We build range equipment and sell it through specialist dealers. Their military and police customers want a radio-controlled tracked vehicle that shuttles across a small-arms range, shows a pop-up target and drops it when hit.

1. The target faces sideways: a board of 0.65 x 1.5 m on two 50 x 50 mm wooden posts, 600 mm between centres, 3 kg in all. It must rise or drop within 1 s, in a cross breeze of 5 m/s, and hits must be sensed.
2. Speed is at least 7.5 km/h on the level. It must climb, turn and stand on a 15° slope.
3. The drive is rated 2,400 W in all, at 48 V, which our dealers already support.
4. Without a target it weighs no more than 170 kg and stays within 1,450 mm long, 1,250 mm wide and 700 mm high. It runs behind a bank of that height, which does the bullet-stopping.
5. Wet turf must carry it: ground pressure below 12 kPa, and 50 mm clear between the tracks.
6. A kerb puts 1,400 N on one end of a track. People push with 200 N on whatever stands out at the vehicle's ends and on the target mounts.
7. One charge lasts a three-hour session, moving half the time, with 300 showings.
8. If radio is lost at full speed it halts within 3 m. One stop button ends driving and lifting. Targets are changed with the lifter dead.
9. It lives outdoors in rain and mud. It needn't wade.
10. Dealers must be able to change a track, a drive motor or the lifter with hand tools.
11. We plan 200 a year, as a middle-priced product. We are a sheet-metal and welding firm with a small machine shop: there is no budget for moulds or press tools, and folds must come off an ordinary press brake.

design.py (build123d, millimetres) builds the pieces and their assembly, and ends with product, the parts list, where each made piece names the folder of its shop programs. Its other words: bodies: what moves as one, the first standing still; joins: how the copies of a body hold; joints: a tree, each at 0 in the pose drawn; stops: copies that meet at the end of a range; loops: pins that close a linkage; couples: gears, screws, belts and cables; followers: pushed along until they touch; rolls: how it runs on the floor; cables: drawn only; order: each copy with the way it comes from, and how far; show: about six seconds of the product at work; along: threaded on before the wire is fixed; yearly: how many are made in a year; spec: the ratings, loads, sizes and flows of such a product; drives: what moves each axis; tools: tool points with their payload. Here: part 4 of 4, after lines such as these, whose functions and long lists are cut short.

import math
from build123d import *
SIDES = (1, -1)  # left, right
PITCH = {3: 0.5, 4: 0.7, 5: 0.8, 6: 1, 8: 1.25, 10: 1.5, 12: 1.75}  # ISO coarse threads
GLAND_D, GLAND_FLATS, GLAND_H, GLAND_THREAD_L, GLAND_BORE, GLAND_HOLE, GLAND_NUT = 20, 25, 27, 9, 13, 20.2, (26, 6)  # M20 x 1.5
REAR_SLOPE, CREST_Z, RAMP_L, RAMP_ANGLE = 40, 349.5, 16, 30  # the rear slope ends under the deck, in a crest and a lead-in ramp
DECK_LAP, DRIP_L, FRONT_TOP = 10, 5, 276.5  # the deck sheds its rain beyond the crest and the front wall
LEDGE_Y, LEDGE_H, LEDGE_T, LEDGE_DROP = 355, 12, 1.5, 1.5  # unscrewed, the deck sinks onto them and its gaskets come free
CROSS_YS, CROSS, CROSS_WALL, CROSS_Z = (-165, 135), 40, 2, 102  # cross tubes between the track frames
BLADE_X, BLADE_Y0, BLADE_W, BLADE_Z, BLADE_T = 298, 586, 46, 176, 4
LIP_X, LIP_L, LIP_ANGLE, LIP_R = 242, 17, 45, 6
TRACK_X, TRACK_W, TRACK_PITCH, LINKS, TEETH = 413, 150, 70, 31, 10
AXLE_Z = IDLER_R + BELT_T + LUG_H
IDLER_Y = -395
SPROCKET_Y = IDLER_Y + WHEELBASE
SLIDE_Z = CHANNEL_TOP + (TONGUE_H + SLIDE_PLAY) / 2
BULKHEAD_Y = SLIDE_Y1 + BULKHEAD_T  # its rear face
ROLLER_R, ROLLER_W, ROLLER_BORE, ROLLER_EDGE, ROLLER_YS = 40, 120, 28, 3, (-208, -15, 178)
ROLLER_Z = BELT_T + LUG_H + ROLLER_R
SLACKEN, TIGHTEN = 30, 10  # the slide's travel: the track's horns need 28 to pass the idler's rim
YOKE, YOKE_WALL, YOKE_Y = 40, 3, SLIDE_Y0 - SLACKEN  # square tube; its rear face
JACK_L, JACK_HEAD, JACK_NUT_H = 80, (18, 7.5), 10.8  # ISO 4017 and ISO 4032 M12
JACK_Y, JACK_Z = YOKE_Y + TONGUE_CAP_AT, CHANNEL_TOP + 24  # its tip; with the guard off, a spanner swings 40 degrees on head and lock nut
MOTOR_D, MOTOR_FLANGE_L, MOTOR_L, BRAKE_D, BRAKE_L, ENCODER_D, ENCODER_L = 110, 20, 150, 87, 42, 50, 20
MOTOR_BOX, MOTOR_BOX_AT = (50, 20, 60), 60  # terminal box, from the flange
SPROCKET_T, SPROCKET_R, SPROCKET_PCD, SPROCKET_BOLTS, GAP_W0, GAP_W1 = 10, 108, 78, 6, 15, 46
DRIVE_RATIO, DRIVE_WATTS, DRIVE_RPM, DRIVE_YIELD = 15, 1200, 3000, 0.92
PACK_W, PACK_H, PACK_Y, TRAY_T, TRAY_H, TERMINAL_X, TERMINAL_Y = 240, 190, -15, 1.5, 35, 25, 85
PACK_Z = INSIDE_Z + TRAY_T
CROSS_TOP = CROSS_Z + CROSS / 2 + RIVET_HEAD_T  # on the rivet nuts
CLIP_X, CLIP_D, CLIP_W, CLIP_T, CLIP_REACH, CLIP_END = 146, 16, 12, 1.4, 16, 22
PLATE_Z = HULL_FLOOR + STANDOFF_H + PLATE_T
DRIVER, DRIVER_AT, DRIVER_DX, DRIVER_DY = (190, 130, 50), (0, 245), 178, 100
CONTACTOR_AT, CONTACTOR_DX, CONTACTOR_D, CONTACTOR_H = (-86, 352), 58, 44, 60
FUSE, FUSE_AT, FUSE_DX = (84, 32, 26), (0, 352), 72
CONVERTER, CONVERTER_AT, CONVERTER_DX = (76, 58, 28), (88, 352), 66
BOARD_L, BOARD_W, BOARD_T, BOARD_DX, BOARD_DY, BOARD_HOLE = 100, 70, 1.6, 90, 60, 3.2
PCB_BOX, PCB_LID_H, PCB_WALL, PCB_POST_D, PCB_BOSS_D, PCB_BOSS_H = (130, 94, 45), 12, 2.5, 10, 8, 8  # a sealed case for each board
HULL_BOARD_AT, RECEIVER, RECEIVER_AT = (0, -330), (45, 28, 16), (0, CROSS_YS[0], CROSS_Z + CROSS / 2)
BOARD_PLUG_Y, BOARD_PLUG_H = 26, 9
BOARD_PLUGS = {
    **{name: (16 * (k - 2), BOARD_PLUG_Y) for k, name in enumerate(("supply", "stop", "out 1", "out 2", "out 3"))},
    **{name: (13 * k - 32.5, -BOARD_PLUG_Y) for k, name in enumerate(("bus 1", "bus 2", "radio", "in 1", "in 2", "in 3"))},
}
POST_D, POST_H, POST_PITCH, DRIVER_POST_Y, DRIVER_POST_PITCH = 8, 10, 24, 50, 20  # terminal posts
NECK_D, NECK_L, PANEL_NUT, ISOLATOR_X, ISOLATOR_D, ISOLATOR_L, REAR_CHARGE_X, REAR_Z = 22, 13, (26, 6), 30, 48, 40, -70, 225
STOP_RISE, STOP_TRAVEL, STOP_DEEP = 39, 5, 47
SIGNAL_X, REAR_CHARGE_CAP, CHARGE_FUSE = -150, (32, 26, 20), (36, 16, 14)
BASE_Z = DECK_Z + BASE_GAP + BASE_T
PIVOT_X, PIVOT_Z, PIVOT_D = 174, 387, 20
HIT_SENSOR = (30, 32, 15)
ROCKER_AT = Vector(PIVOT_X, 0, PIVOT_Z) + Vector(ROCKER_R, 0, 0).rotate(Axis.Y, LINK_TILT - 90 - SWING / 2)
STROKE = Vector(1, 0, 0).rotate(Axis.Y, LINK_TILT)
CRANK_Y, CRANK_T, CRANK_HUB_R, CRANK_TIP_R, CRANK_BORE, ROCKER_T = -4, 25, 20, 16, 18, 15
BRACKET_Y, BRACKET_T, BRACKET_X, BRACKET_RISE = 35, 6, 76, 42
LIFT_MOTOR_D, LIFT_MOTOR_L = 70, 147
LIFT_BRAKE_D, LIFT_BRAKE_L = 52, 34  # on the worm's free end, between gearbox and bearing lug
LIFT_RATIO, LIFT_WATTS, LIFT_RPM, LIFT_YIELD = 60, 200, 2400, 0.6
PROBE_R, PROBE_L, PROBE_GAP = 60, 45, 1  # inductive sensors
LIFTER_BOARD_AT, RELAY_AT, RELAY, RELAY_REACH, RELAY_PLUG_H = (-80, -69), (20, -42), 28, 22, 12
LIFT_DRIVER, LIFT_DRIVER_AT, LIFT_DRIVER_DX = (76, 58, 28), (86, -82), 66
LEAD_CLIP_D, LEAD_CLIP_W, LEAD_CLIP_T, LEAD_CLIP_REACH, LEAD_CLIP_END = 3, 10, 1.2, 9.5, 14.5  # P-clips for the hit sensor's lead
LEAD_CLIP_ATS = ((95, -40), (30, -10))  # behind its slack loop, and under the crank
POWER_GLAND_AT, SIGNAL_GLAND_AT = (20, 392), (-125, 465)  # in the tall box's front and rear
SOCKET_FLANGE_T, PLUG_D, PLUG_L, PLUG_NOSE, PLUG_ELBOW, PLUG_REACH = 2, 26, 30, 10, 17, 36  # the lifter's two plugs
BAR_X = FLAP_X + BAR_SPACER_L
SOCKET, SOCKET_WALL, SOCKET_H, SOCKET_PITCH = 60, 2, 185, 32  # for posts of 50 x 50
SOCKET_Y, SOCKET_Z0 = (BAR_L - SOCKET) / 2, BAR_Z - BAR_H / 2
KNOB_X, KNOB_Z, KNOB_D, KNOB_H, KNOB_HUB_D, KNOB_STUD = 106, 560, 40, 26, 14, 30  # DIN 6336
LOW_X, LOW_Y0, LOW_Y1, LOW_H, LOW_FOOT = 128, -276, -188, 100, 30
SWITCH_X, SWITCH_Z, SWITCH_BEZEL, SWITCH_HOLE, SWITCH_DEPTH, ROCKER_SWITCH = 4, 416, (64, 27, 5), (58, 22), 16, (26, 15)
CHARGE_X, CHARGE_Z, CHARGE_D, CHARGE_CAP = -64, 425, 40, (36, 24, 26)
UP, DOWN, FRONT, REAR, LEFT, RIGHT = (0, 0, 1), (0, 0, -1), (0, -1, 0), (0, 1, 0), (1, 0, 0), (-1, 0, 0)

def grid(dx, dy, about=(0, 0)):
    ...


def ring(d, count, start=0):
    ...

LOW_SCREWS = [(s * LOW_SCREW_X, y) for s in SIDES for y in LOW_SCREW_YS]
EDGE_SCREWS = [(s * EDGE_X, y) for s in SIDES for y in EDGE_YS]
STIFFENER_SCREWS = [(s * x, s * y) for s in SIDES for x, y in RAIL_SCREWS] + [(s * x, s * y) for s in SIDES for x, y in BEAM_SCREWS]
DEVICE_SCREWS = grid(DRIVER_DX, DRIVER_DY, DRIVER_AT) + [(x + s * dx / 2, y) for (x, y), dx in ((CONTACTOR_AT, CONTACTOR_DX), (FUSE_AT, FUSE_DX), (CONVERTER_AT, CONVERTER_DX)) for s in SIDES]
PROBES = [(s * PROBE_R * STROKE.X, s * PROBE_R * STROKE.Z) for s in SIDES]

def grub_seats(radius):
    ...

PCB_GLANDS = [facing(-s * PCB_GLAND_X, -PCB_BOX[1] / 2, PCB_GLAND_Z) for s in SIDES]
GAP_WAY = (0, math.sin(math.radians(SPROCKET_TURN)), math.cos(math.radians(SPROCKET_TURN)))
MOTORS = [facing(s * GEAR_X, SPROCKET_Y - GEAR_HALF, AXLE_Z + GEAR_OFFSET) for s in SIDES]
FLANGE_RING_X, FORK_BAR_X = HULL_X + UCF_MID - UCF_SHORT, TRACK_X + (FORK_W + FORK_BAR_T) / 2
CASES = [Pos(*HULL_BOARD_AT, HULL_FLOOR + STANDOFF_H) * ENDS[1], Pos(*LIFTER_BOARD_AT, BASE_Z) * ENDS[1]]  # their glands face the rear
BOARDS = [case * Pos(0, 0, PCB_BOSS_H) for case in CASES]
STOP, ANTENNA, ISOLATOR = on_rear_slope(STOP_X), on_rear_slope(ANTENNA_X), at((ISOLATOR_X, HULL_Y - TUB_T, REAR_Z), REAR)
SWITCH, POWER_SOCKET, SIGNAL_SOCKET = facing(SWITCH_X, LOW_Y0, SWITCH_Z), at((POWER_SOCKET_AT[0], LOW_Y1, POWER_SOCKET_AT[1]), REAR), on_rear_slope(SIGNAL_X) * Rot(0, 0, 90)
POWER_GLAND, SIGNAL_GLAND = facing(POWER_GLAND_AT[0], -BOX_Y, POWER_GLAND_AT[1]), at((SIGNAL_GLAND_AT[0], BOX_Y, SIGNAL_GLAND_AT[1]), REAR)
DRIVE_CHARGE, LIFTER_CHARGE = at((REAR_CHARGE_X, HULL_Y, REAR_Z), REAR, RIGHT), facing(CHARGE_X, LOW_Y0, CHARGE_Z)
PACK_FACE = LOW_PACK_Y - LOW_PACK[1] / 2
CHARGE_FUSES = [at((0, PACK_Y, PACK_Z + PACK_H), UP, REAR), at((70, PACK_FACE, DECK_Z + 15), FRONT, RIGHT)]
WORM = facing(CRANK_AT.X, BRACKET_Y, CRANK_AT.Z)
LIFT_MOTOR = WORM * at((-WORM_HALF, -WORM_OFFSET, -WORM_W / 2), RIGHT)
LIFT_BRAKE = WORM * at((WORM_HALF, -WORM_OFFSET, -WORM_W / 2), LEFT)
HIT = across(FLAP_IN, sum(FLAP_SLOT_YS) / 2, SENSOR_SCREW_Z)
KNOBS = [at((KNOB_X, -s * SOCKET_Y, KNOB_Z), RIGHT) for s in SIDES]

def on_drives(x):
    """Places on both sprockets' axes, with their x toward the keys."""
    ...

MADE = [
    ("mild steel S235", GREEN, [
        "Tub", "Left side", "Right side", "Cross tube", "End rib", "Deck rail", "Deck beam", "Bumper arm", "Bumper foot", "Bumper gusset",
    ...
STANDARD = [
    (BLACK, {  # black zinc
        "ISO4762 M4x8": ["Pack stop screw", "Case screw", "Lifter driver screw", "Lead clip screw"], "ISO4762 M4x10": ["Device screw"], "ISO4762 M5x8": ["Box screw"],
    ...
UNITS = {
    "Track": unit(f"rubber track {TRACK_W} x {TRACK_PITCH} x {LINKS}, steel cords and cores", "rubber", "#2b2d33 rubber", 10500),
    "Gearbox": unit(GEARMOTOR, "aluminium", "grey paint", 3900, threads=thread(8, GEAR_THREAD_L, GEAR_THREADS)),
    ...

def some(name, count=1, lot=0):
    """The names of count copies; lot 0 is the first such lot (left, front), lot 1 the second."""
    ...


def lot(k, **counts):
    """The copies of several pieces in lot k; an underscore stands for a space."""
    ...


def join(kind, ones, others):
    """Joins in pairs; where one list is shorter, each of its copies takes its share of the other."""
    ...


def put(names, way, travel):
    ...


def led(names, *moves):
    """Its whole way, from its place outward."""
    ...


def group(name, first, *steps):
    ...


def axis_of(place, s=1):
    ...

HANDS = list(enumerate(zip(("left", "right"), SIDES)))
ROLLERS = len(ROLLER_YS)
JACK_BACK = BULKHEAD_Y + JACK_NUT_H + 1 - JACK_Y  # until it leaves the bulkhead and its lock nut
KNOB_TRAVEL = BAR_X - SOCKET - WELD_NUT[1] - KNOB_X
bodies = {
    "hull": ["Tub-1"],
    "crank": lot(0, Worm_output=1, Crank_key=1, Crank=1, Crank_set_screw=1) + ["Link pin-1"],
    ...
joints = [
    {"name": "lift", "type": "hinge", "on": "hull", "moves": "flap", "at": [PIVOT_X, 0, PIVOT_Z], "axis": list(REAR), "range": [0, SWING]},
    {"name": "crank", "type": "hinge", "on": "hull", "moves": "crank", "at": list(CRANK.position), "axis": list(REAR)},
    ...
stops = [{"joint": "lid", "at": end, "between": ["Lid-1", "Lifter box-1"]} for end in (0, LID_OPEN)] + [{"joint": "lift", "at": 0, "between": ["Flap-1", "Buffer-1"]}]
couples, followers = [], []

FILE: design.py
for k, (hand, s) in HANDS:
    n = k + 1
    bodies[f"{hand} sprocket"] = [f"Drive key-{n}", f"Drive key-{n + 2}"] + lot(
        k, Gearbox_output=1, Drive_shaft=1, End_plate=1, Shaft_screw=1, Flange_bearing_ring=1, Ring_set_screw=2,
        Sprocket_hub=1, Sprocket=1, Sprocket_screw=SPROCKET_BOLTS, Hub_sleeve=1, Hub_cap=1, Hub_screw=1)
    bodies[f"{hand} fork"] = lot(k, Yoke=1, Fork_bar=1, Fork_arm=1, Fork_tongue=1, Tongue_cap=1, Fork_stop_screw=1, Idler_axle=1, Axle_nut=1, Axle_set_screw=1, Idler_spacer=2, Idler_inner_ring=2)
    bodies[f"{hand} idler"] = lot(k, Idler=1, Idler_outer_ring=2)
    bodies[f"{hand} jack"] = lot(k, Jack_screw=1)
    bodies[f"knob {n}"] = lot(k, Star_knob=1, Knob_stud=1)
    joints += [
        {"name": f"{hand} drive", "type": "hinge", "on": "hull", "moves": f"{hand} sprocket", "at": [s * TRACK_X, SPROCKET_Y, AXLE_Z], "axis": list(LEFT)},
        {"name": f"{hand} jack", "type": "screw", "on": "hull", "moves": f"{hand} jack", "at": [s * TRACK_X, BULKHEAD_Y, JACK_Z], "axis": list(FRONT), "pitch": PITCH[12],
         "range": [360 * travel / PITCH[12] for travel in (-JACK_BACK, TIGHTEN)], "comes_out": True},  # its lock nut is slackened first
        # The fork goes forward only as far as its track has stretched, and right back only to change it, with guard and frame cover off
        {"name": f"{hand} tension", "type": "slide", "on": "hull", "moves": f"{hand} fork", "at": [s * TRACK_X, YOKE_Y, SLIDE_Z], "axis": list(FRONT), "range": [-SLACKEN, TIGHTEN]},
        {"name": f"{hand} idler", "type": "hinge", "on": f"{hand} fork", "moves": f"{hand} idler", "at": [s * TRACK_X, IDLER_Y, AXLE_Z], "axis": list(LEFT)},
        {"name": f"knob {n}", "type": "screw", "on": "flap", "moves": f"knob {n}", "at": list(KNOBS[k].position), "axis": list(LEFT), "pitch": PITCH[8], "range": [360 * travel / PITCH[8] for travel in (KNOB_TRAVEL - KNOB_STUD - 1, KNOB_TRAVEL)], "comes_out": True},
    ]
    stops += [
        {"joint": f"{hand} tension", "at": -SLACKEN, "between": [f"Yoke-{n}", f"Slide housing-{n}"]},
        {"joint": f"{hand} tension", "at": TIGHTEN, "between": [f"Fork stop screw-{n}", f"Slide housing-{n}"]},
    ]
    # The track's pull keeps the fork on its jack screw, and brings it back when that is undone
    followers.append({"joint": f"{hand} tension", "between": [f"Tongue cap-{n}", f"Jack screw-{n}"], "pushed": True})
    couples.append({"follows": f"{hand} idler", "drive": f"{hand} drive", "between": [f"Idler-{n}", f"Sprocket-{n}"], "belt": f"Track-{n}"})
    for i, y in enumerate(ROLLER_YS):
        roller = f"{hand} roller {i + 1}"
        bodies[roller] = lot(k * ROLLERS + i, Roller=1, Roller_outer_ring=2)
        joints.append({"name": roller, "type": "hinge", "on": "hull", "moves": roller, "at": [s * TRACK_X, y, ROLLER_Z], "axis": list(LEFT)})
        couples.append({"follows": roller, "drive": f"{hand} drive", "between": [bodies[roller][0], f"Sprocket-{n}"], "belt": f"Track-{n}"})

WALLS = ["Left side-1", "Right side-1"]
STIFFENER_NUTS = some("Stiffener nut", len(STIFFENER_SCREWS + LOW_SCREWS))
NUTS_IN = {"Deck rail-1": STIFFENER_NUTS[:8] + STIFFENER_NUTS[24:26], "Deck rail-2": STIFFENER_NUTS[8:16] + STIFFENER_NUTS[26:], "Deck beam-1": STIFFENER_NUTS[16:20], "Deck beam-2": STIFFENER_NUTS[20:24]}
# Welds are MIG fillets, unbroken between tub and side walls and stitched elsewhere on the sheet; the weld nuts are projection-welded.
# Screws without a lock nut take medium threadlocker. Pads, seals, charge fuses and the receiver are stuck on with tape.
joins = [
    *join("weld", WALLS + ["Battery tray-1"], ["Tub-1"]), *join("weld", some("Wall plate", 2), WALLS), *join("weld", some("Wall plate", 2), ["Tub-1"]),
    *join("weld", some("Cross flange", 4), WALLS), *join("weld", some("Deck ledge", 2), WALLS),
    *join("weld", some("Cross flange", 4), 2 * some("Cross tube", 2)),
    *[pair_ for sheet in ["Tub-1"] + WALLS for pair_ in join("weld", some("End rib", 2), [sheet])],
    *join("press", some("Plate standoff", 4) + some("Case standoff", 4), ["Tub-1"]), *join("glue", ["Receiver-1"], ["Cross tube-1"]),
    *join("glue", ["Rear seal-1"], ["Tub-1"]), *join("snap", some("Drain valve", 4), ["Tub-1"]), *join("glue", some("Charge fuse", 2), ["Drive battery-1", "Lifter battery-1"]),
    *join("crimp", some("Cross tube nut", 8), some("Cross tube", 2)),
    *join("press", some("Edge nut", len(EDGE_SCREWS)), ["Deck-1"]), *join("glue", some("Deck gasket", 2), ["Deck-1"]),
    *[pair_ for stiffener, nuts in NUTS_IN.items() for pair_ in join("press", nuts, [stiffener])], *join("weld", some("Base nut", 4), some("Deck rail", 2)),
    *[pair_ for piece, count in (("Bumper foot", 4), ("Bumper gusset", 4), ("Bumper blade", 2)) for pair_ in join("weld", some(piece, count), some("Bumper arm", 4))],
    *join("weld", some("Bumper gusset", 4), some("Bumper foot", 4)),
    *join("press", some("Roller outer ring", 4 * ROLLERS), some("Roller", 2 * ROLLERS)), *join("press", some("Idler outer ring", 4), some("Idler", 2)),
    *join("press", some("Lip seal", 2), some("Gear adapter", 2)),
    *join("weld", lot(0, Base_spacer=4, Bearing_lug=2, Motor_bracket=1), ["Lifter base-1"]),
    *join("press", some("Pivot bush", 2), some("Bearing lug", 2)), *join("press", some("Link bush", 2), ["Link-1"]),
    *join("weld", lot(0, Flap_cheek=2, Rocker=1), ["Flap-1"]), *join("press", some("Shaft pin", 2), some("Flap cheek", 2)),
    *join("weld", some("Knob nut", 2), some("Post socket", 2)), *join("press", some("Socket nut", 8), some("Post seat", 2)), *join("press", some("Inner cover nut", 4), ["Inner cover-1"]),
    *join("weld", ["Box side-1"], ["Lifter box-1"]), *join("press", lot(0, Lifter_plug=1, Signal_plug=1), lot(0, Lifter_socket=1, Signal_socket=1)),
    *join("weld", lot(0, Low_front=1, Low_back=1, Pack_divider=1), ["Low box-1"]), *join("weld", ["Pack divider-1"], ["Low back-1"]),
    *join("glue", some("Pack pad", 3), lot(0, Low_box=1, Battery_strap=2)),
    *join("press", some("Pack stop nut", 2), ["Pack stop-1"]), *join("snap", ["Switch bezel-1"], ["Low front-1"]),
]
for k, _ in HANDS:
    joins += [
        *join("weld", lot(k, Front_stub=1, Guard_stub=1, Rear_stub=1, Slide_housing=1, Bulkhead=1, Roller_nut=ROLLERS), lot(k, Roller_channel=1)),
        *join("weld", lot(k, Front_stub=1, Guard_stub=1, Bulkhead=1), lot(k, Slide_housing=1)), *join("weld", lot(k, Stub_flange=2), lot(k, Front_stub=1, Rear_stub=1)),
        *join("weld", lot(k, Guard_pad=2, Top_rail=1, Rail_block=1), 2 * lot(k, Guard_stub=1, Rear_stub=1)),
        *join("crimp", lot(k, Cover_nut=3), 2 * lot(k, Top_rail=1) + lot(k, Rail_block=1)),
        *join("weld", lot(k, Fork_bar=1, Fork_arm=1, Fork_tongue=1), lot(k, Yoke=1)), *join("weld", lot(k, Tongue_cap=1, Axle_nut=1), lot(k, Fork_tongue=1, Fork_bar=1)),
        *join("weld", lot(k, Idler_spacer=2), lot(k, Fork_bar=1, Fork_arm=1)[::SIDES[k]]),
    ]

# ---------------------------------------------------------------- order of assembly

LIFT_OUT = (0, 0, 300)


def wall_steps(k, hand, s):
    inward = (-s, 0, 0)
    return [group(f"{hand} wall", WALLS[k], put(lot(k, Wall_plate=1, Cross_flange=2, Deck_ledge=1), inward, 60))]


def wheel_steps(wheel, k, *core):
    """A nylon wheel with both bearings, and what lies between them."""
    rings = [[f"{wheel} {ring_} ring-{2 * k + i}" for ring_ in ("outer", "inner")] for i in (1, 2)]
    return group(f"{wheel} {k + 1} with bearings", f"{wheel}-{k + 1}", put(rings[0], LEFT, 40), *core, put(rings[1], RIGHT, 40))


def frame_steps(k, hand, s):
    """The frame gets its rollers on the bench, lying on its back; each can be changed later from outboard."""
    n, out, inward, rollers = k + 1, (s, 0, 0), (-s, 0, 0), range(k * ROLLERS, (k + 1) * ROLLERS)
    steps = [wheel_steps("Roller", i, put(f"Roller axle-{i + 1}", RIGHT, 200)) for i in rollers]
    for i, step in zip(rollers, steps):
        step["steps"] += [put(f"Roller spacer-{2 * i + 1}", LEFT, 20), put(f"Roller spacer-{2 * i + 2}", RIGHT, 20)]
    return steps + [
        group(f"{hand} jack screw", f"Jack screw-{n}", put(f"Jack nut-{n}", FRONT, JACK_L)),
        group(f"{hand} frame", f"Roller channel-{n}", put(lot(k, Roller_nut=ROLLERS), inward, 30), put(f"Slide housing-{n}", UP, 60), put(f"Bulkhead-{n}", REAR, 30),
              put(lot(k, Front_stub=1, Guard_stub=1, Rear_stub=1), UP, 60), put(some("Stub flange", 2, k), inward, 30),
              put(some("Guard pad", 2, k), out, 30), put(lot(k, Top_rail=1, Rail_block=1), UP, 60), put(some("Cover nut", 3, k), UP, 30),
              *[put(f"@Roller {i + 1} with bearings", DOWN, 100) for i in rollers], put(lot(k, Roller_screw=ROLLERS), out, 170),
              led(f"@{hand} jack screw", (0, JACK_BACK, 0), LIFT_OUT)),
        put(f"@{hand} frame", out, 300), led(some("Frame screw", 8, k), (-s * 60, 0, 0), LIFT_OUT),
        group(f"{hand} tongue", f"Fork tongue-{n}", put(f"Tongue cap-{n}", REAR, 30)),
        group(f"{hand} tension fork", f"Yoke-{n}", put(f"@{hand} tongue", REAR, 30), put(f"Fork bar-{n}", out, 30), put(f"Fork arm-{n}", inward, 30),
              put(f"Axle nut-{n}", DOWN, 30), put(some("Idler spacer", 2, k), UP, 60)),
        put(f"@{hand} tension fork", FRONT, 400), put(f"Fork stop screw-{n}", out, 120),
        wheel_steps("Idler", k), put(f"@Idler {n} with bearings", FRONT, 250), put(f"Idler axle-{n}", out, 250), put(f"Axle set screw-{n}", DOWN, 30),
    ]


def drive_steps(k, hand, s):
    n, out, inward = k + 1, (s, 0, 0), (-s, 0, 0)
    grubs = [place * seat for place in on_drives(FLANGE_RING_X) for seat in grub_seats(0)]
    return [
        group(f"{hand} shaft", f"Drive shaft-{n}", put(f"Drive key-{n}", GAP_WAY, 20)),
        group(f"{hand} adapter", f"Gear adapter-{n}", put(f"Lip seal-{n}", out, 20)),
        group(f"{hand} gearmotor", lot(k, Gearbox=1, Gearbox_output=1, Drive_motor=1, Motor_brake=1, Motor_encoder=1), put(f"@{hand} shaft", out, 120),
              put(f"End plate-{n}", inward, 20), put(f"Shaft screw-{n}", inward, 40), put(f"@{hand} adapter", out, 230), put(some("Adapter screw", 4, k), out, 50)),
        led(f"@{hand} gearmotor", (-s * 30, 0, 0), (0, 0, 7), (-s * 185, 0, 0), (0, -40, 0), LIFT_OUT),
        put(lot(k, Flange_bearing=1, Flange_bearing_ring=1), out, 200), put(some("Bearing screw", 4, k), out, 60),
        *[put(f"Ring set screw-{i + 1}", axis_of(grubs[i]), 20) for i in (2 * k, 2 * k + 1)],
        put(f"Drive key-{n + 2}", GAP_WAY, 20),
        put(f"Sprocket hub-{n}", out, 170), put(f"Sprocket-{n}", out, 170), put(some("Sprocket screw", SPROCKET_BOLTS, k), out, 120),
        put(f"Hub sleeve-{n}", out, 100), put(f"Hub cap-{n}", out, 60), put(f"Hub screw-{n}", out, 60),
        # With the fork right back, the loop has 60 of slack: it is hooked over the sprocket, levered onto the idler and tensioned, before cover and guard go on.
        {"put": [f"Track-{n}"], "in_place": "wound"},
        put(f"Frame cover-{n}", UP, 60), put(some("Cover screw", 3, k), UP, 30),
        put(f"Side guard-{n}", out, 30), put(lot(k, Guard_screw=4, Guard_cap_screw=2), out, 20),
    ]


def bumper_steps(k, way):
    return [
        group(f"bumper {k + 1}", f"Bumper blade-{k + 1}", put(some("Bumper arm", 2, k), DOWN, 60), put(some("Bumper foot", 2, k), (0, -way[1], 0), 30), put(some("Bumper gusset", 2, k), DOWN, 80)),
        put(f"@bumper {k + 1}", way, 80), put(some("Bumper screw", 4, k), way, 40), led(some("Bumper nut", 4, k), (0, -120 * way[1], 0), LIFT_OUT),
    ]


def case_steps(k):
    """A board in its case, which is shut once it is wired."""
    return [
        group(f"board case {k + 1}", f"Board case-{k + 1}", put(lot(k, Cable_gland=2), REAR, 30), put(lot(k, Gland_nut=2), FRONT, 20),
              put(f"Control board-{k + 1}", UP, 60), put(lot(k, Board_screw=4), UP, 60)),
        put(f"@board case {k + 1}", UP, 300), put(lot(k, Case_screw=4), UP, 300), put(f"Board case lid-{k + 1}", UP, 300), put(lot(k, Case_lid_screw=4), UP, 300),
    ]


LIFTER_STEPS = [
    group("flap weldment", "Flap-1", put(lot(0, Flap_cheek=2, Rocker=1), DOWN, 150), put("Hit sensor-1", RIGHT, 40), put(some("Hit sensor screw", 2), LEFT, 30)),
    group("bushed link", "Link-1", put(some("Link bush", 2), REAR, 20)),
    group("tall box", "Lifter box-1", put("Box side-1", REAR, 30), put("Cable gland-5", FRONT, 30), put("Gland nut-5", REAR, 20), put("Cable gland-6", REAR, 30), put("Gland nut-6", FRONT, 20)),
    case_steps(1)[0],
    group("inner cover with nuts", "Inner cover-1", put(some("Inner cover nut", 2), FRONT, 20), put(some("Inner cover nut", 2, 1), REAR, 20)),
    group("lifter", "Lifter base-1", put(some("Base spacer", 4), DOWN, 20), put(lot(0, Bearing_lug=2, Motor_bracket=1), UP, 30),
          put("Pivot bush-1", REAR, 30), put("Pivot bush-2", FRONT, 30),
          *[put(lot(k, Buffer=1, Buffer_stud=1), LEFT, 40) for k in range(2)],
          put(lot(0, Worm_gearbox=1, Worm_output=1, Lifter_motor=1, Lifter_brake=1), REAR, 150), put(some("Worm screw", 4), FRONT, 40),
          put(some("Crank sensor", 2), REAR, 20), put(some("Sensor nut", 2), REAR, 40),
          put("Crank key-1", -STROKE, 20), put("Crank-1", FRONT, 40), put("Crank set screw-1", STROKE, 20),
          put("@flap weldment", UP, 200), put("Lifter shaft-1", REAR, 260), put(some("Shaft pin", 2), LEFT, 50),
          put(some("Lead clip", 2), UP, 10), put(some("Lead clip screw", 2), UP, 150),
          put("@bushed link", FRONT, 20), led(some("Link pin", 2), (0, -25, 0), LIFT_OUT),
          *case_steps(1)[1:], put(lot(0, Relay=1, Lifter_driver=1), UP, 150), put(["Box screw-5", *some("Lifter driver screw", 2)], UP, 150),
          put(some("Bar spacer", 2), LEFT, 40), put("Crossbar-1", LEFT, 40), put(some("Bar screw", 2), LEFT, 60), put(some("Bar nut", 2), RIGHT, 15),
          put("@tall box", UP, 220), put(some("Box screw", 4), UP, 220),
          put("Lid-1", UP, 60), put(some("Lid washer", 2), RIGHT, 40), put("Lid screw-1", REAR, 30), put("Lid screw-2", FRONT, 30), put("Lid nut-1", FRONT, 20), put("Lid nut-2", REAR, 20),
          put("@inner cover with nuts", LEFT, 300), put(some("Inner cover screw", 2), REAR, 30), put(some("Inner cover screw", 2, 1), FRONT, 30)),
    put("@lifter", UP, 100), put(some("Base screw", 4), UP, 250),
    group("pack stop with nuts", "Pack stop-1", put(some("Pack stop nut", 2), REAR, 40)),
    group("low back with divider", "Low back-1", put("Pack divider-1", FRONT, 30)),
    group("low box", "Low box-1", put("@low back with divider", REAR, 60), put("Low front-1", FRONT, 30), put("Pack pad-1", DOWN, 120),
          put("Lifter socket-1", REAR, 40), put("Panel nut-5", FRONT, 20),
          put(lot(0, Switch_bezel=1, Switch_rocker=1), FRONT, 40), put("Charging socket-1", FRONT, 40), put("Panel nut-4", REAR, 20),
          put("@pack stop with nuts", DOWN, 80), put(some("Pack stop screw", 2), FRONT, 30)),
    put("Lifter battery-1", UP, 250), put("Charge fuse-2", FRONT, 30), put("@low box", UP, 250), put(some("Low box screw", 4), UP, 250),
    led("Lifter plug-1", axis_of(POWER_SOCKET, PLUG_NOSE + 2), LIFT_OUT), put("Signal plug-1", axis_of(SIGNAL_SOCKET), 40),
    *[step for k in range(2) for step in (
        group(f"seat {k + 1}", f"Post seat-{k + 1}", put(some("Socket nut", 4, k), RIGHT, 60)),
        group(f"socket {k + 1}", f"Post socket-{k + 1}", put(f"Knob nut-{k + 1}", RIGHT, 20), put(f"@seat {k + 1}", DOWN, 80)), put(f"@socket {k + 1}", UP, 200),
        put(some("Socket screw", 4, k), LEFT, 30), put(lot(k, Star_knob=1, Knob_stud=1), RIGHT, 40))],
]
order = [
    {"put": ["Tub-1"]}, put(some("Plate standoff", 4) + some("Case standoff", 4), DOWN, 30), put("Battery tray-1", UP, 300),
    put("End rib-1", UP, 300), led("End rib-2", (0, -120, 0), LIFT_OUT),
    *wall_steps(0, "left", 1), put("@left wall", LEFT, 60), put(some("Cross tube", 2), RIGHT, 620), *wall_steps(1, "right", -1), put("@right wall", RIGHT, 60),
    put(some("Cross tube nut", 8), UP, 300), put(some("Drain valve", 4), DOWN, 30),
    *[step for k, (hand, s) in HANDS for step in frame_steps(k, hand, s)],
    *bumper_steps(0, FRONT), *bumper_steps(1, REAR),
    *[step for k, (hand, s) in HANDS for step in drive_steps(k, hand, s)],
    group("equipment", "Equipment plate-1", put(lot(0, Motor_driver=1, Contactor=1, Main_fuse=1, Converter=1), UP, 30), put(some("Device screw", len(DEVICE_SCREWS)), UP, 80)),
    led("@equipment", (0, 0, 50), (0, -30, 0), LIFT_OUT), put(some("Plate screw", 4), UP, 300),
    put(lot(0, Stop_button=1, Stop_button_head=1), axis_of(STOP), 40), put("Panel nut-1", axis_of(STOP, -1), 30), led("Stop contacts-1", axis_of(STOP, -30), (0, -60, 0), LIFT_OUT),
    put("Antenna-1", axis_of(ANTENNA), 40), put("Antenna nut-1", axis_of(ANTENNA, -1), 30),
    led(lot(0, Isolator=1, Isolator_key=1), (0, -140, 0), LIFT_OUT), put("Panel nut-2", REAR, 50), put("Drive charging socket-1", REAR, 40), led("Panel nut-3", (0, -20, 0), (-60, -100, 0), LIFT_OUT),
    put("Signal socket-1", axis_of(SIGNAL_SOCKET), 40), put("Panel nut-6", axis_of(SIGNAL_SOCKET, -1), 30),
    *case_steps(0), put("Receiver-1", UP, 300), put(some("Cable clip", 4), UP, 300), put(some("Clip screw", 4), UP, 300),
    *[group(f"padded strap {n}", f"Battery strap-{n}", put(f"Pack pad-{n + 1}", DOWN, 160)) for n in (1, 2)],
    put("Drive battery-1", UP, 300), put("@padded strap 1", UP, 300), put("@padded strap 2", UP, 300), put(some("Strap screw", 4), UP, 300),
    put(lot(0, Charge_fuse=1, Rear_seal=1), UP, 100),
    *[group(f"{stiffener} with nuts", stiffener, *([put(some("Base nut", 2, k), DOWN, 40)] if k < 2 else []), put(nuts, DOWN, 40)) for k, (stiffener, nuts) in enumerate(NUTS_IN.items())],
    group("deck", "Deck-1", put(some("Edge nut", len(EDGE_SCREWS)), DOWN, 30), *[put(f"@{stiffener} with nuts", DOWN, 100) for stiffener in NUTS_IN],
          put(some("Deck screw", len(STIFFENER_SCREWS)), UP, 30), put(some("Deck gasket", 2), UP, 30), put(some("Gasket washer", len(EDGE_SCREWS)), UP, 30)),
    # No lead passes through the deck: with the signal plug pulled, it slides out on its ledges, lifter and all.
    led("@deck", (0, -DECK_LAP - RAMP_L, -LEDGE_DROP), (0, -1100, 0)), put(some("Edge screw", len(EDGE_SCREWS)), UP, 30),
    *LIFTER_STEPS,
]

# ---------------------------------------------------------------- wiring


def cable(d, colour, *way):
    """Each stop on the way is a point, the direction there and, if it isn't the hull, the body."""
    return {"d": d, "finish": f"{colour} rubber", "through": [[(*stop[2:], "hull")[0], list(Vector(stop[0])), list(Vector(stop[1]).normalized())] for stop in way]}


def plug(board, name, rise=0):
    return (BOARDS[board] * Pos(*BOARD_PLUGS[name], BOARD_T + BOARD_PLUG_H + rise)).position


def clipped(s, lane, way, clips=CROSS_YS):
    """Through the clips on side s, in one of six lanes."""
    dx, dz = ring(CLIP_D - 6, 6)[lane]
    return [((s * CLIP_X + dx, y, CROSS_TOP + CLIP_T + CLIP_D / 2 + dz), way) for y in clips[::way[1]]]


def post(about, height, dx, dy=0):
    return (about[0] + dx, about[1] + dy, PLATE_Z + height + POST_H)


def driver_post(k):
    return post(DRIVER_AT, DRIVER[2], k * DRIVER_POST_PITCH, DRIVER_POST_Y)


def in_place(place, *point):
    return (place * Pos(*point)).position


def gland_way(gland, lane=None):
    """In through a gland, in one of six lanes or in its middle."""
    dx, dz = (0, 0) if lane is None else ring(GLAND_BORE - 4.5, 6)[lane]
    return [(in_place(gland, dx, dz, reach), axis_of(gland, -1)) for reach in (GLAND_H, -GLAND_THREAD_L)]


def to_board(board, s, lane, name, shift=0):
    """Through the gland on side s of a board's case, and in a bow to a plug."""
    way, end, case = gland_way(CASES[board] * PCB_GLANDS[SIDES.index(s)], lane), plug(board, name) + (shift, 0, 0), CASES[board].position
    run = end - way[-1][0]
    return way + [((end.X - run.X / 2, case.Y + 5, case.Z + PCB_BOX[2] - 8 + (lane or 0)), (run.X, run.Y, 0)), (end, DOWN)]


def plug_tail(socket):
    return (in_place(socket, PLUG_REACH, 0, SOCKET_FLANGE_T + PLUG_ELBOW), list(socket.x_axis.direction))


def fuse_end(k, s):
    return in_place(CHARGE_FUSES[k], s * CHARGE_FUSE[0] / 2, 0, CHARGE_FUSE[2] / 2)


POLE = POST_PITCH / 2
PACK_POSTS = [(s * TERMINAL_X, PACK_Y + TERMINAL_Y, PACK_Z + PACK_H + POST_H) for s in SIDES]
ISOLATOR_POSTS = [in_place(ISOLATOR, s * POLE, 0, -ISOLATOR_L - POST_H) for s in SIDES]
DRIVER_SIDE = DRIVER_DX / 2 - 6
POWER_TAIL, SIGNAL_TAIL, POWER_CORES = in_place(POWER_SOCKET, 0, 0, -NECK_L), in_place(SIGNAL_SOCKET, 0, 0, -NECK_L), gland_way(POWER_GLAND)[-1][0]
RELAY_LEADS = [Vector(x, y, BASE_Z + RELAY + RELAY_PLUG_H) for x, y in grid(14, 14, RELAY_AT)]
LIFT_DRIVER_LEADS = [Vector(LIFT_DRIVER_AT[0] + 15, LIFT_DRIVER_AT[1] + 10 * k, BASE_Z + LIFT_DRIVER[2]) for k in range(-2, 3)]
RECEIVER_MIDDLE, SWITCH_BACK = Vector(RECEIVER_AT) + (0, 0, RECEIVER[2] / 2), LOW_Y0 + SWITCH_DEPTH
PROBE_TAILS = [in_place(WORM, x, y, BRACKET_Y - CRANK_Y - CRANK_T - PROBE_GAP - PROBE_L) for x, y in PROBES]
# Rails
#   48 V, 57 A, 114 A peak: drive battery > main fuse > isolator > contactor > motor driver, in 16 mm2. Every post wears a rubber boot.
#   24 V, 5 A: the converter, behind the isolator, feeds the hull's board, and through the signal plug the lifter's.
#   24 V, 11 A, 22 A peak: lifter battery > rocker switch with breaker > lifter plug > relay > lifter driver > lifter motor, in 2.5 mm2.
#   5 V, 1 A: on each board, behind its 3 A fuse, for its controller and the receiver.
#   Charging, 10 A: each pack has a fuse on it in its charging lead, and a socket that the other's charger doesn't fit.
# Drivers and inputs
#   Track motors, 57 A peak each: the driver's two channels, by three phases in 6 mm2; their encoders go to the driver.
#   RS-485 runs from the hull's board to the motor driver, and on through the signal plug to the lifter's board.
#   Brakes, 0.8 A each: the hull board's outputs 1 and 2. Contactor coil, 0.2 A: output 3. Without radio for 0.5 s, all three drop.
#   Lifter motor: its driver ramps it up, holds it to 22 A and brakes it at dead centre; the lifter board's output 2 tells it to run.
#   Relay coil, 0.1 A: the lifter board's output 1. It closes without load when the radio arms the lifter, and is open for changing targets,
#   without radio, and with the isolator off.
#   Lifter brake, 0.4 A: the lifter board's output 3, switched together with the relay.
#   Stop button: its first contact feeds the hull board's outputs, its second the lifter board's, so contactor, brakes, relay and run input all drop.
#   Crank sensors: the lifter board's inputs 1 and 2. Hit sensor: input 3, with a slack loop at the shaft; from there its lead is clipped to the base, under the crank.
cables = [
    cable(8, "red", (PACK_POSTS[0], UP), ((25, 105, 308), REAR), ((14, 300, 240), (0, 1, -1)), (post(FUSE_AT, FUSE[2], POLE), DOWN)),
    cable(8, "red", (post(FUSE_AT, FUSE[2], -POLE), UP), (ISOLATOR_POSTS[1], REAR)),
    cable(8, "red", (ISOLATOR_POSTS[0], FRONT), ((-15, 370, 265), RIGHT), (post(CONTACTOR_AT, CONTACTOR_H, POLE), DOWN)),
    cable(8, "red", (post(CONTACTOR_AT, CONTACTOR_H, -POLE), UP), ((-54, 323, 210), (3, -2, 0)), (driver_post(-0.5), DOWN)),
    cable(8, "black", (driver_post(0.5), UP), ((-10, 225, 265), (0, -1, 1)), ((-25, 105, 308), FRONT), (PACK_POSTS[1], DOWN)),
    cable(4, "red", (ISOLATOR_POSTS[0], FRONT), (post(CONVERTER_AT, CONVERTER[2], -POLE, POLE), DOWN)),
    cable(4, "black", (post(CONVERTER_AT, CONVERTER[2], -POLE, -POLE), UP), ((45, 322, 185), (-3, -2, 0)), (driver_post(0.5), DOWN)),

    *[cable(3, colour, (post(CONVERTER_AT, CONVERTER[2], POLE, s * POLE), UP), ((135, 300, 165 + 5 * s), FRONT), *clipped(1, lane, FRONT), ((80, -212, 122 + 3 * s), RIGHT),
            *to_board(0, 1, lane, "supply", -2 * s)) for s, lane, colour in ((1, 1, "red"), (-1, 2, "black"))],
    cable(5, "black", (in_place(DRIVE_CHARGE, 0, 0, -NECK_L), FRONT), ((-110, 330, 270), FRONT), ((-10, 150, 318), (1, -6, 0)), ((0, 60, 292), (0, -2, -1)), (fuse_end(0, 1), FRONT)),
    cable(5, "black", (fuse_end(0, -1), FRONT), ((0, PACK_Y - 50, PACK_Z + PACK_H + 18), FRONT), ((0, PACK_Y - 70, PACK_Z + PACK_H), DOWN)),
    cable(4, "grey", ((-DRIVER_SIDE, 215, PLATE_Z + 25), RIGHT), *clipped(-1, 4, FRONT), ((-80, -212, 114), LEFT), *to_board(0, -1, 3, "bus 1")),
    cable(4, "yellow", (in_place(STOP, 5, 0, -STOP_DEEP), axis_of(STOP, -1)), ((-135, 300, 200), (0, -2, -1)), *clipped(-1, 1, FRONT), ((-80, -212, 126), LEFT), *to_board(0, -1, 1, "stop")),
    cable(4, "grey", ((CONTACTOR_AT[0] - CONTACTOR_D / 2, CONTACTOR_AT[1], PLATE_Z + 35), RIGHT), ((-145, 310, 130), FRONT), *clipped(-1, 2, FRONT), ((-80, -218, 122), LEFT), *to_board(0, -1, 2, "out 3")),
    *[cable(1.5, colour, (RECEIVER_MIDDLE + (2.5 * k, -RECEIVER[1] / 2, 0), FRONT), *to_board(0, 1, 4 + k, "radio", -2.5 * k)) for k, colour in ((-1, "red"), (0, "white"), (1, "black"))],
    cable(3, "black", (RECEIVER_MIDDLE + (-RECEIVER[0] / 2, 0, 0), RIGHT), ((-55, -192, 140), (-1, -1, 0)), ((-125, -200, 138), RIGHT), *clipped(-1, 3, REAR), ((-155, 250, 240), (0, 1, 1)),
          ((-215, 355, 275), (-1, 1, 0)), (in_place(ANTENNA, 0, 0, -NECK_L), axis_of(ANTENNA))),
    # To the signal socket: 24 V, the bus and the stop button's second contact
    *[cable(3, colour, (post(CONVERTER_AT, CONVERTER[2], POLE, s * POLE), UP), ((20, 345 + 3 * s, 295), RIGHT), ((-110, 355 + 3 * s, 275), (-2, 1, 0)), (SIGNAL_TAIL + (2 * s, 0, 0), axis_of(SIGNAL_SOCKET)))
      for s, colour in ((1, "red"), (-1, "black"))],
    cable(4, "grey", ((-DRIVER_SIDE, 275, PLATE_Z + 25), RIGHT), ((-125, 285, 150), (-1, 1, 3)), ((-156, 365, 245), (0, 2, 3)), (SIGNAL_TAIL + (-6, 0, 0), axis_of(SIGNAL_SOCKET))),
    cable(4, "yellow", (in_place(STOP, -5, 0, -STOP_DEEP), axis_of(STOP, -1)), ((-105, 375, 250), RIGHT), (SIGNAL_TAIL + (6, 0, 0), axis_of(SIGNAL_SOCKET))),
    # The lifter's two leads, outside the hull
    cable(7, "black", plug_tail(SIGNAL_SOCKET), ((-140, 300, 405), (0, -3, 1)), *gland_way(SIGNAL_GLAND), ((-112, 36, 426), DOWN), *gland_way(CASES[1] * PCB_GLANDS[1])),
    cable(8, "black", plug_tail(POWER_SOCKET), ((-8, -172, POWER_GLAND_AT[1]), LEFT), *gland_way(POWER_GLAND)),
    # The leads in the low box are long enough to lift it off its battery.
    cable(3.5, "red", ((112, PACK_FACE, 395), FRONT), ((112, -264, 416), UP), ((80, -258, 445), RIGHT), ((44, -250, 428), (-2, 0, -1)), ((SWITCH_X + 15, SWITCH_BACK, SWITCH_Z), (-1, -2, 0))),
    cable(3.5, "red", ((SWITCH_X - 15, SWITCH_BACK, SWITCH_Z), (-1, 2, 0)), ((-34, -250, 428), (-2, 0, 1)), ((-68, -253, 446), RIGHT), ((-106, -240, 415), (0, 1, -2)), (POWER_TAIL + (-4, 0, 0), REAR)),
    cable(3.5, "black", ((-60, PACK_FACE, 366), FRONT), ((-80, -262, 368), RIGHT), ((-99, -240, 378), REAR), (POWER_TAIL + (4, 0, 0), REAR)),
    cable(4, "black", ((116, PACK_FACE, 370), (-1, -1, 0)), (fuse_end(1, -1), RIGHT)),
    cable(4, "black", (fuse_end(1, 1), RIGHT), ((-30, -256, 372), RIGHT), ((CHARGE_X, -247.5, 409), UP), (in_place(LIFTER_CHARGE, 0, 0, -NECK_L), FRONT)),
    # In the tall box
    cable(3.5, "red", (POWER_CORES + (-2, 0, 0), REAR), ((14, -72, 422), REAR), (RELAY_LEADS[3], DOWN)),
    cable(3.5, "red", (RELAY_LEADS[1], UP), ((62, -72, 432), (5, -3, 0)), (LIFT_DRIVER_LEADS[1], DOWN)),
    cable(3.5, "black", (POWER_CORES + (2, 0, 0), REAR), ((45, -92, 408), (3, 0, 2)), ((80, -100, 416), LEFT), (LIFT_DRIVER_LEADS[0], DOWN)),
    *[cable(3.5, colour, (LIFT_DRIVER_LEADS[2 + k], UP), ((30, -68 + 8 * k, 465), RIGHT), ((-55 + 12 * k, -30, 478), (-1, 3, 0)), ((-70 + 15 * k, 40, 478), REAR),
            (in_place(LIFT_MOTOR, 0, 0, 70 - 15 * k) + (0, 0, LIFT_MOTOR_D / 2), DOWN)) for k, colour in enumerate(("black", "red"))],
    *[cable(2.5, colour, *to_board(1, -1, None, name)[1:]) for name, colour in (("supply", "red"), ("stop", "yellow"), ("bus 1", "grey"))],
    cable(3, "grey", (RELAY_LEADS[2], UP), ((-25, -40, 434), RIGHT), ((-52, 8, 432), (0, 2, -1)), ((-52, 23, 410), DOWN), *to_board(1, 1, 1, "out 1")),
    cable(3, "grey", (LIFT_DRIVER_LEADS[4], UP), ((30, -52, 444), RIGHT), ((-40, -34, 442), (-2, 1, 0)), ((-58, 8, 436), (0, 2, -1)), ((-58, 25, 411), DOWN), *to_board(1, 1, 2, "out 2")),
    cable(3, "grey", (PROBE_TAILS[0], REAR), ((110, 92, 470), UP), ((70, 85, 508), RIGHT), ((-38, 55, 490), (-1, -1, -1)), ((-50, 28, 420), DOWN), *to_board(1, 1, 0, "in 2")),
    cable(3, "grey", (in_place(LIFT_BRAKE, 0, 0, LIFT_BRAKE_L - 6) + (0, 0, LIFT_BRAKE_D / 2), UP), ((113, 80, 472), UP), ((70, 79, 508), RIGHT), ((-34, 54, 494), (-1, -1, -1)), ((-46, 28, 420), DOWN), *to_board(1, 1, 4, "out 3")),
    cable(3, "grey", (PROBE_TAILS[1], REAR), ((-40, 95, 462), RIGHT), ((-64, 55, 458), (0, -2, -1)), ((-62, 28, 415), DOWN), *to_board(1, 1, 3, "in 1")),
    cable(3, "grey", (in_place(HIT, 9, -HIT_SENSOR[1] / 2, -8), DOWN, "flap"), ((157, -42, 412), DOWN, "flap"), ((134, -80, 384), (-3, 0, -2)), ((120, -58, 372), REAR),
          *[((x + s * LEAD_CLIP_W / 2, y, BASE_Z + LEAD_CLIP_T + LEAD_CLIP_D / 2), RIGHT) for x, y in LEAD_CLIP_ATS for s in SIDES],
          ((-18, 4, 369), (-1, 1, 0)), ((-43, 22, 379), (-3, 0, 2)), *to_board(1, 1, 5, "in 3")),
]
for k, (hand, s) in HANDS:
    inward, out = (-s, 0, 0), (s, 0, 0)
    cables += [cable(6, colour, (driver_post(s * (1.5 + i)), UP), (in_place(MOTORS[k], -s * MOTOR_BOX[0] / 2, MOTOR_D / 2 + 5, MOTOR_BOX_AT + 14 * (1 - i)), out))
               for i, colour in enumerate(("yellow", "green", "blue"))]
    cables += [
        cable(4, "grey", (in_place(MOTORS[k], 0, 0, MOTOR_FLANGE_L + MOTOR_L + BRAKE_L + ENCODER_L), FRONT), ((s * 190, 20, 185), inward), ((s * 155, 85, 175), REAR),
              ((s * 135, 200, 150), REAR), ((s * DRIVER_SIDE, 245, PLATE_Z + 25), inward)),
        cable(4, "black", (in_place(MOTORS[k], 0, BRAKE_D / 2, MOTOR_FLANGE_L + MOTOR_L + BRAKE_L / 2), UP), ((s * 200, 45, 255), (-s, -2, 0)), *clipped(s, 0, FRONT, CROSS_YS[:1]),
              ((s * 80, -222, 116), inward), *to_board(0, s, 0, f"out {k + 1}")),
    ]


def output(watts, rpm, ratio, efficiency):
    """Rated and peak torque and the speed behind a gearbox."""
    rated = round(watts / (rpm * math.pi / 30) * ratio * efficiency)
    return {"rated": rated, "peak": 2 * rated, "speed": round(6 * rpm / ratio)}


TRACK_DRIVE, LIFT_DRIVE = output(DRIVE_WATTS, DRIVE_RPM, DRIVE_RATIO, DRIVE_YIELD), output(LIFT_WATTS, LIFT_RPM, LIFT_RATIO, LIFT_YIELD)
KERB_N, HAND_N = 1400, 200  # three times a corner's weight; a push
product = {
    "name": "Tracked robotic target vehicle",
    "yearly": 200,
    "pieces": {
        **{name: {"folder": name.lower().replace(" ", "_"), "material": material, "finish": finish} for material, finish, names in MADE for name in names},
        **{name: {"bought": size, "finish": finish} for finish, sizes in STANDARD for size, names in sizes.items() for name in names},
        **UNITS,
    },
    "bodies": bodies,
    "joins": joins,
    "joints": joints,
    "stops": stops,
    "loops": [{"between": ["link", "flap"], "at": list(ROCKER_AT), "axis": list(REAR)}],
    "couples": couples,
    "followers": followers,
    "drives": [
        *[{"joint": f"{hand} drive", "by": lot(k, Gearbox=1, Gearbox_output=1), **TRACK_DRIVE, "brake": True} for k, (hand, _) in HANDS],
        {"joint": "crank", "by": ["Worm gearbox-1", "Worm output-1"], **LIFT_DRIVE, "brake": True},
    ],
    # The target is a corrugated plastic board of 0.65 x 1.5 m, 0.7 kg, on two spruce posts of 50 x 50 x 1000, 2.3 kg.
    "tools": [{"on": "Crossbar-1", "at": [BAR_X - SOCKET / 2, 0, PIVOT_Z + 700], "payload_kg": 3}],
    # The sprockets roll on their tracks, not on the floor, and steer by turning at different speeds
    "rolls": {"along": list(FRONT), "wheels": [["left drive", "Sprocket-1"], ["right drive", "Sprocket-2"]]},
    "cables": cables,
    "order": order,
    "show": [
        {"move": {"roll": 500}, "seconds": 1.5},
        {"move": {"crank": 180}, "seconds": 0.75},
        {"move": {"roll": -500}, "seconds": 2},
        {"move": {"crank": 360}, "seconds": 0.75},
        {"move": {"roll": 0}, "seconds": 1.2},
    ],
    "spec": {
        "grams": 170000, "volts": 48, "watts": 2 * DRIVE_WATTS,
        "loads": [
            {"joint": "left drive", "newton_metres": TRACK_DRIVE["peak"]},
            {"joint": "crank", "newton_metres": LIFT_DRIVE["peak"]},
            {"on": "Idler-1", "newtons": KERB_N, "way": list(UP)},
            {"on": "Bumper blade-1", "newtons": HAND_N, "way": list(DOWN), "at": [LIP_X, -BLADE_Y0 - BLADE_W / 2, BLADE_Z]},
            {"on": "Post socket-1", "newtons": HAND_N, "way": list(LEFT), "at": [BAR_X - SOCKET, -SOCKET_Y, KNOB_Z]},
        ],
    },
}
